**Hand-over after visit: hand tool for 150 mm wafers**

The customer runs a pilot line, and its operators move single wafers between cassettes, trays and hot plates by hand. They want wafer tweezers with a flat blade that goes under the wafer. Other lines have asked too, so plan for 6,000 a year.

**The wafer.** SEMI M1: 150 mm across, 0.675 mm thick, with a 57.5 mm flat. It weighs 0.27 N. It may be picked up at the round rim or at the flat. The front may be touched no more than 4 mm in from the rim, the back no more than 11 mm. Operators want to feel when the wafer is home, and it must not run on towards the hand.

**Where it has to reach**
- Trays and hot plates leave 1 mm under the wafer. Their tops run on up to 40 mm past the rim, so the hand must stay behind that.
- Cassettes have a pitch of 4.76 mm, with neighbours in place.
- On trays people aim by eye and want a mouth of at least 8 mm at rest.

**Use**
- Gloved hand, about 100,000 lifts in a tool's life.
- Holding a wafer level should take no more than 12 N, pressed at the middle of the grip.
- A hard pinch of 50 N must not leave the tool bent.
- Wafers come off plates at up to 250 °C.
- The jaws meet pure water, isopropanol and acetone. Nothing may flake, shed or outgas onto the wafer.

**Storage.** At rest it must fit a drawer pocket of 145 × 35 × 15 mm. The customer asks for 30 g or less, since operators hold it all shift.

**Cost.** We can sell it if it leaves the factory at 15 euros or less, with tooling spread over three years. A worn tool will be thrown away, so no spares are needed.

## Design

Positions marked x are in millimetres from the blade's front edge towards the tail.

## What an overhanging wafer asks of the hand

**1. Size the clamp for tipping.** The wafer is held at one rim, so its centre hangs about 65.5 mm beyond the blade's edge. The moment is 0.27 N × 65.5 mm = 17.7 N mm. The upper jaw holds the rim down about 7.8 mm behind that edge, so it must press with 17.7 / 7.8 = 2.3 N. The blade's edge then carries 2.3 + 0.27 = 2.6 N. A blade at the 11 mm limit would need about 1.9 N, but would leave no room for a wafer that sits askew. I stop at about 9.5 mm.

**2. Two spring arms joined at the tail.** A pivot with a return spring would rub, shed particles and trap liquid. Self-closing arms would have to cross, and would press on the wafer with a force set by the spring, not by the operator. Plain arms open by themselves and let the operator feel the clamp.

**3. Two pieces, not one folded strip.** A fold that is skewed by 0.5° moves a jaw sideways by 115 × tan 0.5° = 1.0 mm, more than the 0.9 mm that the upper jaw has on each side between the stops. With separate arms, a nest can hold both heads in line while the tails are joined.

**4. Bare 316L stainless steel throughout.** Polymer tips would be near their limit at 250 °C and would need a joint beside the wafer. Steel needs no coating or glue. The strip is cold-rolled and quarter-hard, yield 515 MPa, because this steel cannot be quench hardened.

## A soft spring behind a stiff grip

**5. Length follows from the reach.** The wafer zone takes 9.5 mm. The grooves begin at about x = 54, some 45 mm behind the rim, so the hand clears the 40 mm plate top. The grip takes 40 mm, the run to the spring's rear end 21 mm and the tail 15 mm. That makes 130 mm.

**6. Thin the arm where it should bend.** The grip is 1.5 mm thick up to x = 89. The leaf spring, from x = 98 to 115, is 0.65 mm thick and about 9.8 mm wide, so EI is about 43,300 N mm².
- Closing the empty jaws turns each arm by 2.7° (0.047 rad). At mid-grip, 32.5 mm ahead of the spring's middle, that takes 0.047 × 43,300 / (17 × 32.5) = 3.7 N. The ramp ahead of the spring also gives a little, so the true figure is lower.
- A 1.0 mm spring would take 3.6 times as much, about 13 N, before it gripped anything.
- Holding a wafer adds 2.3 × 99 / 32.5 = 7 N, for about 10.5 N in all.
- The stress in the upper arm at x = 115 is (10.5 × 41 − 2.3 × 107) / 0.69 = 267 MPa. Annealed strip would take a set.

The thinning also saves mass: about 29 cm² of strip left at 1.5 mm would weigh 35 g.

**7. Let the grips meet before the springs suffer.** The inner faces at x = 89 are 2.7 mm apart at rest and about 1 mm apart with the empty jaws shut. Under a harder squeeze on a wafer they touch, at an estimated 22 N, still to be tested.

**8. Make the grip hold a glove.** Each outer face has 40 cross grooves at 1 mm pitch, 0.15 mm deep. The outer edges are bevelled, most deeply at the knee ahead of the grip.

## Under the wafer without touching the plate

**9. A thin blade, set low.** The blade is 30 mm wide and 0.6 mm thick, ground underneath to 0.2 mm at the middle of its convex front edge. A 1.8 mm step lifts the arm behind it. With the blade level, the arm's lowest point, at the knee, is still about 0.5 mm above the blade's underside.

**10. Two stops, not the step.** A round rim would meet the step at one point and swivel. It could also ride over, as the step is only 1.8 mm high. Two tabs with 24.4 mm between them locate both a round rim and a flat. A round rim reaches 1.0 mm in between them, and the step stands 1.5 mm behind their faces. The tabs end 4.1 mm above the blade, level with the top of the upper jaw on a wafer. Tabs of 9 mm, reaching almost to the open upper jaw, would touch the rim of the wafer above in a cassette if it stood more than about 0.2 mm further out. The short tabs still stop every wafer, as its underside lies at most 4.08 − 0.6 = 3.5 mm above the blade in a cassette and 1 − 0.6 = 0.4 mm on a plate.

## Over the wafer, under its neighbour

**11. Six narrow feet.** One full-width lip would touch more of the front and hide the rim. Six fingers, each 2 mm wide, leave gaps of 2.12 mm through which the rim shows. Each foot has about 1.7 mm of flat sole, and the toes reach at most 3.3 mm in from the rim.

**12. Height set by the cassette.** Between wafers there are 4.76 − 0.675 = 4.08 mm. The fingers drop 2.8 mm from a head 0.6 mm thick, which makes 3.4 mm and leaves 0.7 mm.

**13. Build in the closing angle.** Feet and blade each splay by 1.7° at rest. As the arms swing and bow, they should come parallel on a wafer at about 12 N. This is an estimate to be tested.

## Making 12,000 arms a year

Milling arms from bar would turn most of the metal into chips, and its machine time would weigh on the 15 euros. At this number dies pay, and they form all six feet in one stroke. Both arms share one strip and one handle shape.

- **Blank** from 1.5 mm strip, lengthwise, so that the bends cross the rolling direction. Fingers and slots are at least 1.3 strip thicknesses wide.
- **Mill** the inner face in one holding, with ramps between thicknesses.
- **Coin** the grooves, which are shallow and open.
- **Form** the 4.5° set and the jaws. Inside radii at the jaws are 0.6 mm, one thickness.
- **Lance** the lower arm's tabs with 0.06 mm of cutting clearance, in the forming die.
- **Grind** the blade's taper, then polish and passivate.

Nothing is bought in except strip.

## Joining two jaws that must meet

1. Deburr, and polish blade, tabs and soles while they can be reached.
2. Lay the lower arm in the nest, grooves down.
3. Lay the upper arm on it, centred between the tabs within 0.1 mm.
4. Make two spot welds, 4 mm across, at 4 and 9 mm from the tail's end. Dress them flush.
5. True the arms: soles 9.0 to 9.5 mm above the blade at rest, and flat on a dummy wafer within 1° under 12 N.
6. Wash, passivate, dry and pack without oil.

## Check against the brief

- **Front contact, 4 mm:** met, 3.3 mm.
- **Back contact, 11 mm:** met, about 9.5 mm.
- **Felt stop, no overrun:** met by the tabs.
- **1 mm under the wafer:** met, 0.6 mm.
- **Hand 40 mm behind the rim:** met, 45 mm.
- **Cassette:** met, with 0.7 mm to spare above both the upper jaw and the tabs (4.76 − 4.1), so the jaws must go in nearly shut.
- **Mouth, 8 mm:** met, 9.3 mm at the heels and 9.4 mm at the toes.
- **Hold at 12 N:** to be tested. The sum gives 10.5 N at mid-grip, but the blade is loaded at its front edge, further out than the upper jaw, which adds about 0.7 N. Ten millimetres further back it takes about 16 N.
- **50 N pinch:** to be tested. The estimate even at 60 N is 400 MPa from mid-grip and 490 MPa from 16 mm further back, close to yield.
- **100,000 lifts:** to be tested. Each lift takes the spring to about half its yield.
- **No flaking, shedding or outgassing:** there is no coating or glue to do it. Particles from wear are to be tested.
- **250 °C, solvents:** met by bare 316L, rated to 300 °C. Keep it out of hydrofluoric and hydrochloric acid.
- **Pocket:** met, 130 × 30 × 13.3 mm.
- **Mass, 30 g:** met, 23 g.
- **15 euros:** not costed. The dies, spread over 18,000 tools, and the milling, grinding, welding and truing must be priced before release. Two stampings from one strip, no bought parts and no replaceable tips serve it.

**Trade-offs, some still open**
- The fingers are too short to even out the load, so their soles must be trued into one plane within 0.05 mm.
- The 0.6 mm bend at each tab's foot stops a flat-lying wafer about 0.2 mm early. Pushed home, it rises about 0.25 mm.
- The lances end without relief holes, where a crack could start. A lift stresses the blade there to only about 11 MPa, so I accept this, but the test of 100,000 lifts must include a look at these ends.
- The lap between the tails can hold liquid, so it needs a long rinse and dry after a full wash. How long has yet to be found by trial.
- A jaw prised outwards takes a set at a few newtons. The customer has still to be asked whether wiping or storage can do this; if so, the arms need an outward stop.

design.py (build123d, millimetres) builds the pieces and their assembly, and ends with product, the parts list, where each made piece names the folder of its shop programs. Its other words: bodies: what moves as one, the first standing still; joins: how the copies of a body hold; after: joints that move first; stops: copies that meet at the end of a range; order: each copy with the way it comes from, and how far; show: about six seconds of the product at work; stands: false if it is held, hung or bolted down; limbs: a latch, tab or flap that bends as part of its piece; carries: the load of its use; yearly: how many are made in a year; spec: the ratings, loads, sizes and flows of such a product.

FILE: design.py
"""Wafer tweezers for 150 mm wafers: two stainless spring arms, spot welded at the tail."""

from math import asin, degrees, radians, tan

from build123d import *


# In both arms x runs from the paddle's front edge to the tail, and the tails meet at z = 0.
MATERIAL = "stainless steel 316L"
TEMPER, YIELD_MPA = "cold-rolled, quarter-hard", 515  # annealed strip would take a set
LENGTH = 130
WAFER_D, WAFER_T = 150, 0.675  # SEMI M1 wafer, which lies on the paddle and against both tabs
WAFER_N = 0.27  # its weight

# Outline of an arm
TAIL_W, WAIST_W, FLARE_W, HEAD_W = 10.4, 9.6, 25.6, 22.6
ROOT_X, HEAD_X = 111, 14.2
FLARE = 57  # degrees off the axis, where the neck meets the head
WIDTHS = [(96, 10.4), (80, 11.4), (60, 9.4), (48, 7.8), (34, 7), (27, 7.3), (22, 9.8), (18, 15.8)]  # x, width

# Bow and thickness of an arm; all thinning is on the inner face.
SET = 4.5  # degrees outward, from the root to the knee
HEAD_Z = 5.7  # outer face of the head
ROOT_R, KNEE_R = 1.6, 12  # tight enough to stay bent in hard strip
STRIP_T, NECK_X = 1.5, 36  # the strip's thickness is kept from the shoulder to the neck
TAIL_T, JAW_T = 1.1, 0.6
SPRING_T, BLEND_R = 0.65, 4  # leaf spring
LAP_X, SPRING_FROM, SPRING_TO = 117, 115, 98  # end of the welded lap, and both ends of the spring
SHOULDER_X = 89  # 10.5 N at mid-grip holds a wafer level; at 22 N the grips meet here and spare the springs
KNEE_X = ROOT_X - (HEAD_Z - TAIL_T) / tan(radians(SET))
THICKNESSES = [(LENGTH, TAIL_T), (LAP_X, TAIL_T), (SPRING_FROM, SPRING_T), (ROOT_X, SPRING_T), (SPRING_TO, SPRING_T),
               (SHOULDER_X, STRIP_T), (KNEE_X, STRIP_T), (NECK_X, STRIP_T), (HEAD_X, JAW_T)]

# Grip
GRIP_X, GROOVES, GROOVE_PITCH = 54.5, 40, 1
GROOVE_R, GROOVE_DEPTH = 0.5, 0.15  # round roots
BEVEL_W, BEVEL_DEPTH = 0.9, 0.4

BEND_R, DRAFT, CORNER_R = 0.6, 1, 0.3
FINGERS, FINGER_W = 6, 2
FINGER_DROP = 2.8  # the head stands 3.4 over the wafer; a cassette of pitch 4.76 leaves 4.08
TOE_X, HEEL_X, SLOT_X = 6.2, 9.1, 10  # the soles bear within 3.2 of the wafer's rim
PADDLE_W, PADDLE_L, FRONT_R, PADDLE_CORNER_R = 30, 8.5, 75, 1.5
STEP = 1.8  # from the head down to the paddle
WALL_X = 10  # a round rim reaches 1 in between the tabs, and stays clear of the step
TAB_W, TAB_H = 2.8, 4.1  # stop tabs; level with the upper jaw's top on a wafer, they pass under the next one in a cassette
LANCE_GAP = 0.1 * JAW_T  # cutting clearance between each tab and the head
EDGE_T, TAPER_L = 0.2, 7  # the paddle's underside is ground to a thin, blunt edge
SPLAY = tan(radians(1.7))  # feet and paddle splay at rest, and are parallel once the arms bow under 12 N


def outer_z(x, overbend=0):
    """Height of an arm's outer face. overbend: how much higher the knee stands in the forming tool."""
    if x > KNEE_X:
        return TAIL_T + (HEAD_Z + overbend - TAIL_T) * max(ROOT_X - x, 0) / (ROOT_X - KNEE_X)
    return HEAD_Z + overbend * (x - HEAD_X) / (KNEE_X - HEAD_X)


FINGER_PITCH = (HEAD_W - FINGER_W) / (FINGERS - 1)
TAB_SPAN = PADDLE_W - 2 * TAB_W
WALL_W = TAB_SPAN - 2 * LANCE_GAP
LEAN = tan(radians(DRAFT))
INNER_Z = HEAD_Z - JAW_T
SOLE_Z, PADDLE_Z = INNER_Z - FINGER_DROP, -INNER_Z - STEP
TOE_Z, EDGE_Z = SOLE_Z + (HEEL_X - TOE_X) * SPLAY, PADDLE_Z - WALL_X * SPLAY
TAB_Z = EDGE_Z + PADDLE_L * SPLAY
OPENING = TOE_Z - EDGE_Z - TOE_X * SPLAY
FLEX_X = (SPRING_FROM + SPRING_TO) / 2  # each arm swings about the middle of its spring
FLEX_Z = outer_z(FLEX_X) - SPRING_T / 2

# Inner faces of the jaws, as x, z
FINGER_PATH = [(TOE_X, TOE_Z), (HEEL_X, SOLE_Z), (HEEL_X + FINGER_DROP * LEAN, INNER_Z), (HEAD_X, INNER_Z)]
PADDLE_PATH = [(0, EDGE_Z), (WALL_X, PADDLE_Z), (WALL_X + STEP * LEAN, -INNER_Z), (HEAD_X, -INNER_Z)]
TAB_PATH = [(0, EDGE_Z), (PADDLE_L, TAB_Z), (PADDLE_L + TAB_H * LEAN, TAB_Z + TAB_H)]
TAPER = Plane((0, 0, EDGE_Z - EDGE_T), z_dir=(SPLAY - (JAW_T - EDGE_T) / TAPER_L, 0, -1))


def swing(gap):
    """Degrees through which each arm bends to bring the toes to this gap from the paddle."""
    return degrees(asin((OPENING - gap) / (2 * (FLEX_X - TOE_X))))


def arm_outline():
    """An arm seen from above, from the tail to the head."""
    with BuildSketch() as outline:
        with BuildLine():
            end = CenterArc((LENGTH - TAIL_W / 2, 0), TAIL_W / 2, 0, 90)
            tail = Spline(end @ 1, (ROOT_X, WAIST_W / 2), tangents=[(-1, 0), (-1, 0)])
            side = Spline(tail @ 1, *[(x, w / 2) for x, w in WIDTHS], (HEAD_X, FLARE_W / 2),
                          tangents=[(-1, 0), (-1, tan(radians(FLARE)))])
            Line(side @ 1, (HEAD_X, 0))
            mirror(about=Plane.XZ)
        make_face()
    return outline.sketch


def arm_section(overbend=0):
    """An arm seen from the side, from the tail to the head."""
    radii = {ROOT_X: ROOT_R + SPRING_T, KNEE_X: KNEE_R - STRIP_T}
    with BuildSketch(Plane.XZ) as section:
        with BuildLine():
            outer = FilletPolyline([(x, outer_z(x, overbend)) for x in (LENGTH, ROOT_X, KNEE_X, HEAD_X)],
                                   radius=[ROOT_R, KNEE_R])
            inner = FilletPolyline([(x, outer_z(x, overbend) - t) for x, t in THICKNESSES],
                                   radius=[radii.get(x, BLEND_R) for x, _ in THICKNESSES[1:-1]])
            Line(outer @ 0, inner @ 0)
            Line(outer @ 1, inner @ 1)
        make_face()
        places = [GRIP_X + i * GROOVE_PITCH for i in range(GROOVES)]
        with Locations([(x, outer_z(x, overbend) + GROOVE_R - GROOVE_DEPTH) for x in places]):
            Circle(GROOVE_R, mode=Mode.SUBTRACT)
    return section.sketch


def jaw_section(path, side):
    """Thin metal bent along a path, on one side of it."""
    with BuildSketch(Plane.XZ) as section:
        with BuildLine():
            radii = [BEND_R + JAW_T, BEND_R] if side == Side.LEFT else [BEND_R, BEND_R + JAW_T]
            FilletPolyline(path, radius=radii[:len(path) - 2])
            offset(amount=JAW_T, side=side)
        make_face()
    return section.sketch


def handle(width, overbend=0):
    """Tail, spring, grip and neck, the same on both arms, flaring to a head of this width."""
    crest = [(x, outer_z(x, overbend) + rise) for x, rise in ((ROOT_X, BEVEL_DEPTH), (KNEE_X, 0), (NECK_X, BEVEL_DEPTH))]
    with BuildPart() as arm:
        # The outer edges are bevelled; the bevel is deepest at the knee, and runs out at the root and in the neck.
        with BuildSketch(Plane.XZ.shift_origin((0, 0, BEVEL_DEPTH / 20))):
            with BuildLine():
                FilletPolyline(crest, radius=KNEE_R)
                Polyline(crest[0], (ROOT_X, 0), (NECK_X, 0), crest[-1])
            make_face()
        extrude(amount=width, both=True)
        extrude(arm_outline(), amount=2 * HEAD_Z, dir=(0, 0, 1), mode=Mode.INTERSECT)
        for side in arm.faces().filter_by(GeomType.EXTRUSION):
            rim = side.edges().filter_by(lambda edge: edge.bounding_box().min.Z > TAIL_T)
            chamfer(rim, BEVEL_DEPTH, BEVEL_W, reference=side)
        for x, keep in ((ROOT_X, Keep.TOP), (NECK_X, Keep.BOTTOM)):
            extrude(arm_outline().split(Plane.YZ.offset(x), keep), amount=2 * HEAD_Z, dir=(0, 0, 1))
        extrude(arm_section(overbend), amount=width / 2, both=True, mode=Mode.INTERSECT)
    return arm.part


def make_upper_arm():
    with BuildPart() as arm:
        # Head, slotted into fingers with flat feet
        extrude(jaw_section(FINGER_PATH, Side.LEFT), amount=HEAD_W / 2, both=True)
        with BuildSketch():
            with GridLocations(0, FINGER_PITCH, 1, FINGERS - 1):
                RectangleRounded(2 * SLOT_X, FINGER_PITCH - FINGER_W, CORNER_R)
        extrude(amount=2 * HEAD_Z, mode=Mode.SUBTRACT)
        toes = arm.faces().sort_by(Axis.X)[:FINGERS]
        fillet(toes.edges().filter_by(Plane.XZ), CORNER_R)
        add(handle(HEAD_W))
    return arm.part


def make_lower_arm():
    with BuildPart() as arm:
        # Paddle; two stop tabs are lanced from the head's sides, and stand ahead of the step's wall.
        extrude(jaw_section(TAB_PATH, Side.RIGHT), amount=PADDLE_W / 2, both=True)
        with Locations((PADDLE_L - BEND_R, 0)):
            Box(HEAD_X, TAB_SPAN, 4 * HEAD_Z, align=(Align.MIN, Align.CENTER, Align.CENTER), mode=Mode.SUBTRACT)
        fillet(arm.faces().sort_by(Axis.Z)[-2:].edges().filter_by(Plane.XZ), CORNER_R)
        extrude(jaw_section(PADDLE_PATH, Side.RIGHT), amount=WALL_W / 2, both=True)
        # Convex front edge, rounded corners and taper
        with BuildSketch() as front:
            Circle(FRONT_R, align=(Align.MIN, Align.CENTER))
            Rectangle(FRONT_R, PADDLE_W, mode=Mode.INTERSECT)
            fillet(front.vertices().group_by(Axis.X)[0], PADDLE_CORNER_R)
        extrude(amount=2 * HEAD_Z, both=True, mode=Mode.INTERSECT)
        split(bisect_by=TAPER, keep=Keep.BOTTOM)
        add(handle(WALL_W), rotation=(180, 0, 0))  # grooves underneath
    return arm.part


LIFT = JAW_T - EDGE_Z - TAPER_L * SPLAY  # brings the paddle's underside to the floor

if __name__ == "__main__":
    assembly = Compound(children=[
        Location((0, 0, LIFT)) * make_lower_arm(),  # Lower arm-1
        Location((0, 0, LIFT)) * make_upper_arm(),  # Upper arm-1
    ])

FREE_END = [[-1, -PADDLE_W, -2 * HEAD_Z], [FLEX_X, PADDLE_W, 2 * HEAD_Z]]

product = {
    "name": "Wafer tweezers with flat paddle and six fingers",
    "yearly": 6000,
    "pieces": {
        "Lower arm": {"folder": "lower_arm", "material": MATERIAL, "temper": TEMPER, "finish": "stainless steel"},
        "Upper arm": {"folder": "upper_arm", "material": MATERIAL, "temper": TEMPER, "finish": "stainless steel"},
    },
    "bodies": {"tweezers": ["Lower arm-1", "Upper arm-1"]},
    # A nest holds both tails and both heads by their outlines, centred within 0.1, for two resistance spot welds:
    # 4 across, 4 and 9 from the tail's end, dressed flush
    "joins": [["Upper arm-1", "Lower arm-1", "weld"]],
    # Both arms close at the same time, and each bends along its whole spring rather than about one line
    "limbs": [
        {"name": "paddle", "of": "Lower arm-1", "box": FREE_END, "at": [FLEX_X, 0, LIFT - FLEX_Z], "axis": [0, 1, 0], "range": [0, swing(0)]},
        {"name": "fingers", "of": "Upper arm-1", "box": FREE_END, "at": [FLEX_X, 0, LIFT + FLEX_Z], "axis": [0, -1, 0], "range": [0, swing(0)],
         "after": {"paddle": swing(0)}},
    ],
    "stops": [{"joint": "fingers", "at": swing(0), "between": ["fingers", "paddle"]}],
    # The welded pair is trued: at rest the soles stand 9 to 9.5 over the paddle,
    # and under 12 N at mid-grip they lie flat on a dummy wafer within 1 degree
    "order": [{"put": ["Lower arm-1"]}, {"put": ["Upper arm-1"], "from": [0, 0, 1], "travel": 20}],
    "show": [
        {"move": {"paddle": swing(WAFER_T), "fingers": swing(WAFER_T)}, "seconds": 2},
        {"move": {"paddle": 0, "fingers": 0}, "seconds": 1},
        {"move": {"paddle": swing(0), "fingers": swing(0)}, "seconds": 2},
        {"move": {"paddle": 0, "fingers": 0}, "seconds": 1},
    ],
    "carries": [{"on": ["Lower arm-1"], "newtons": WAFER_N}],  # the wafer overhangs, and levers the jaws apart with 2.3 N
    "stands": False,  # a hand tool
    "spec": {
        "size": [LENGTH, PADDLE_W, None], "grams": 23, "wafer": WAFER_D, "range_c": [20, 300],
        "wetted": ["Lower arm-1", "Upper arm-1"], "meets": ["DI water", "isopropanol", "acetone"],
        "mates": [["Lower arm-1", "wafer 150", [0, 0, LIFT + EDGE_Z], [-SPLAY, 0, 1]]],  # the paddle takes only the wafer's rim
    },
}
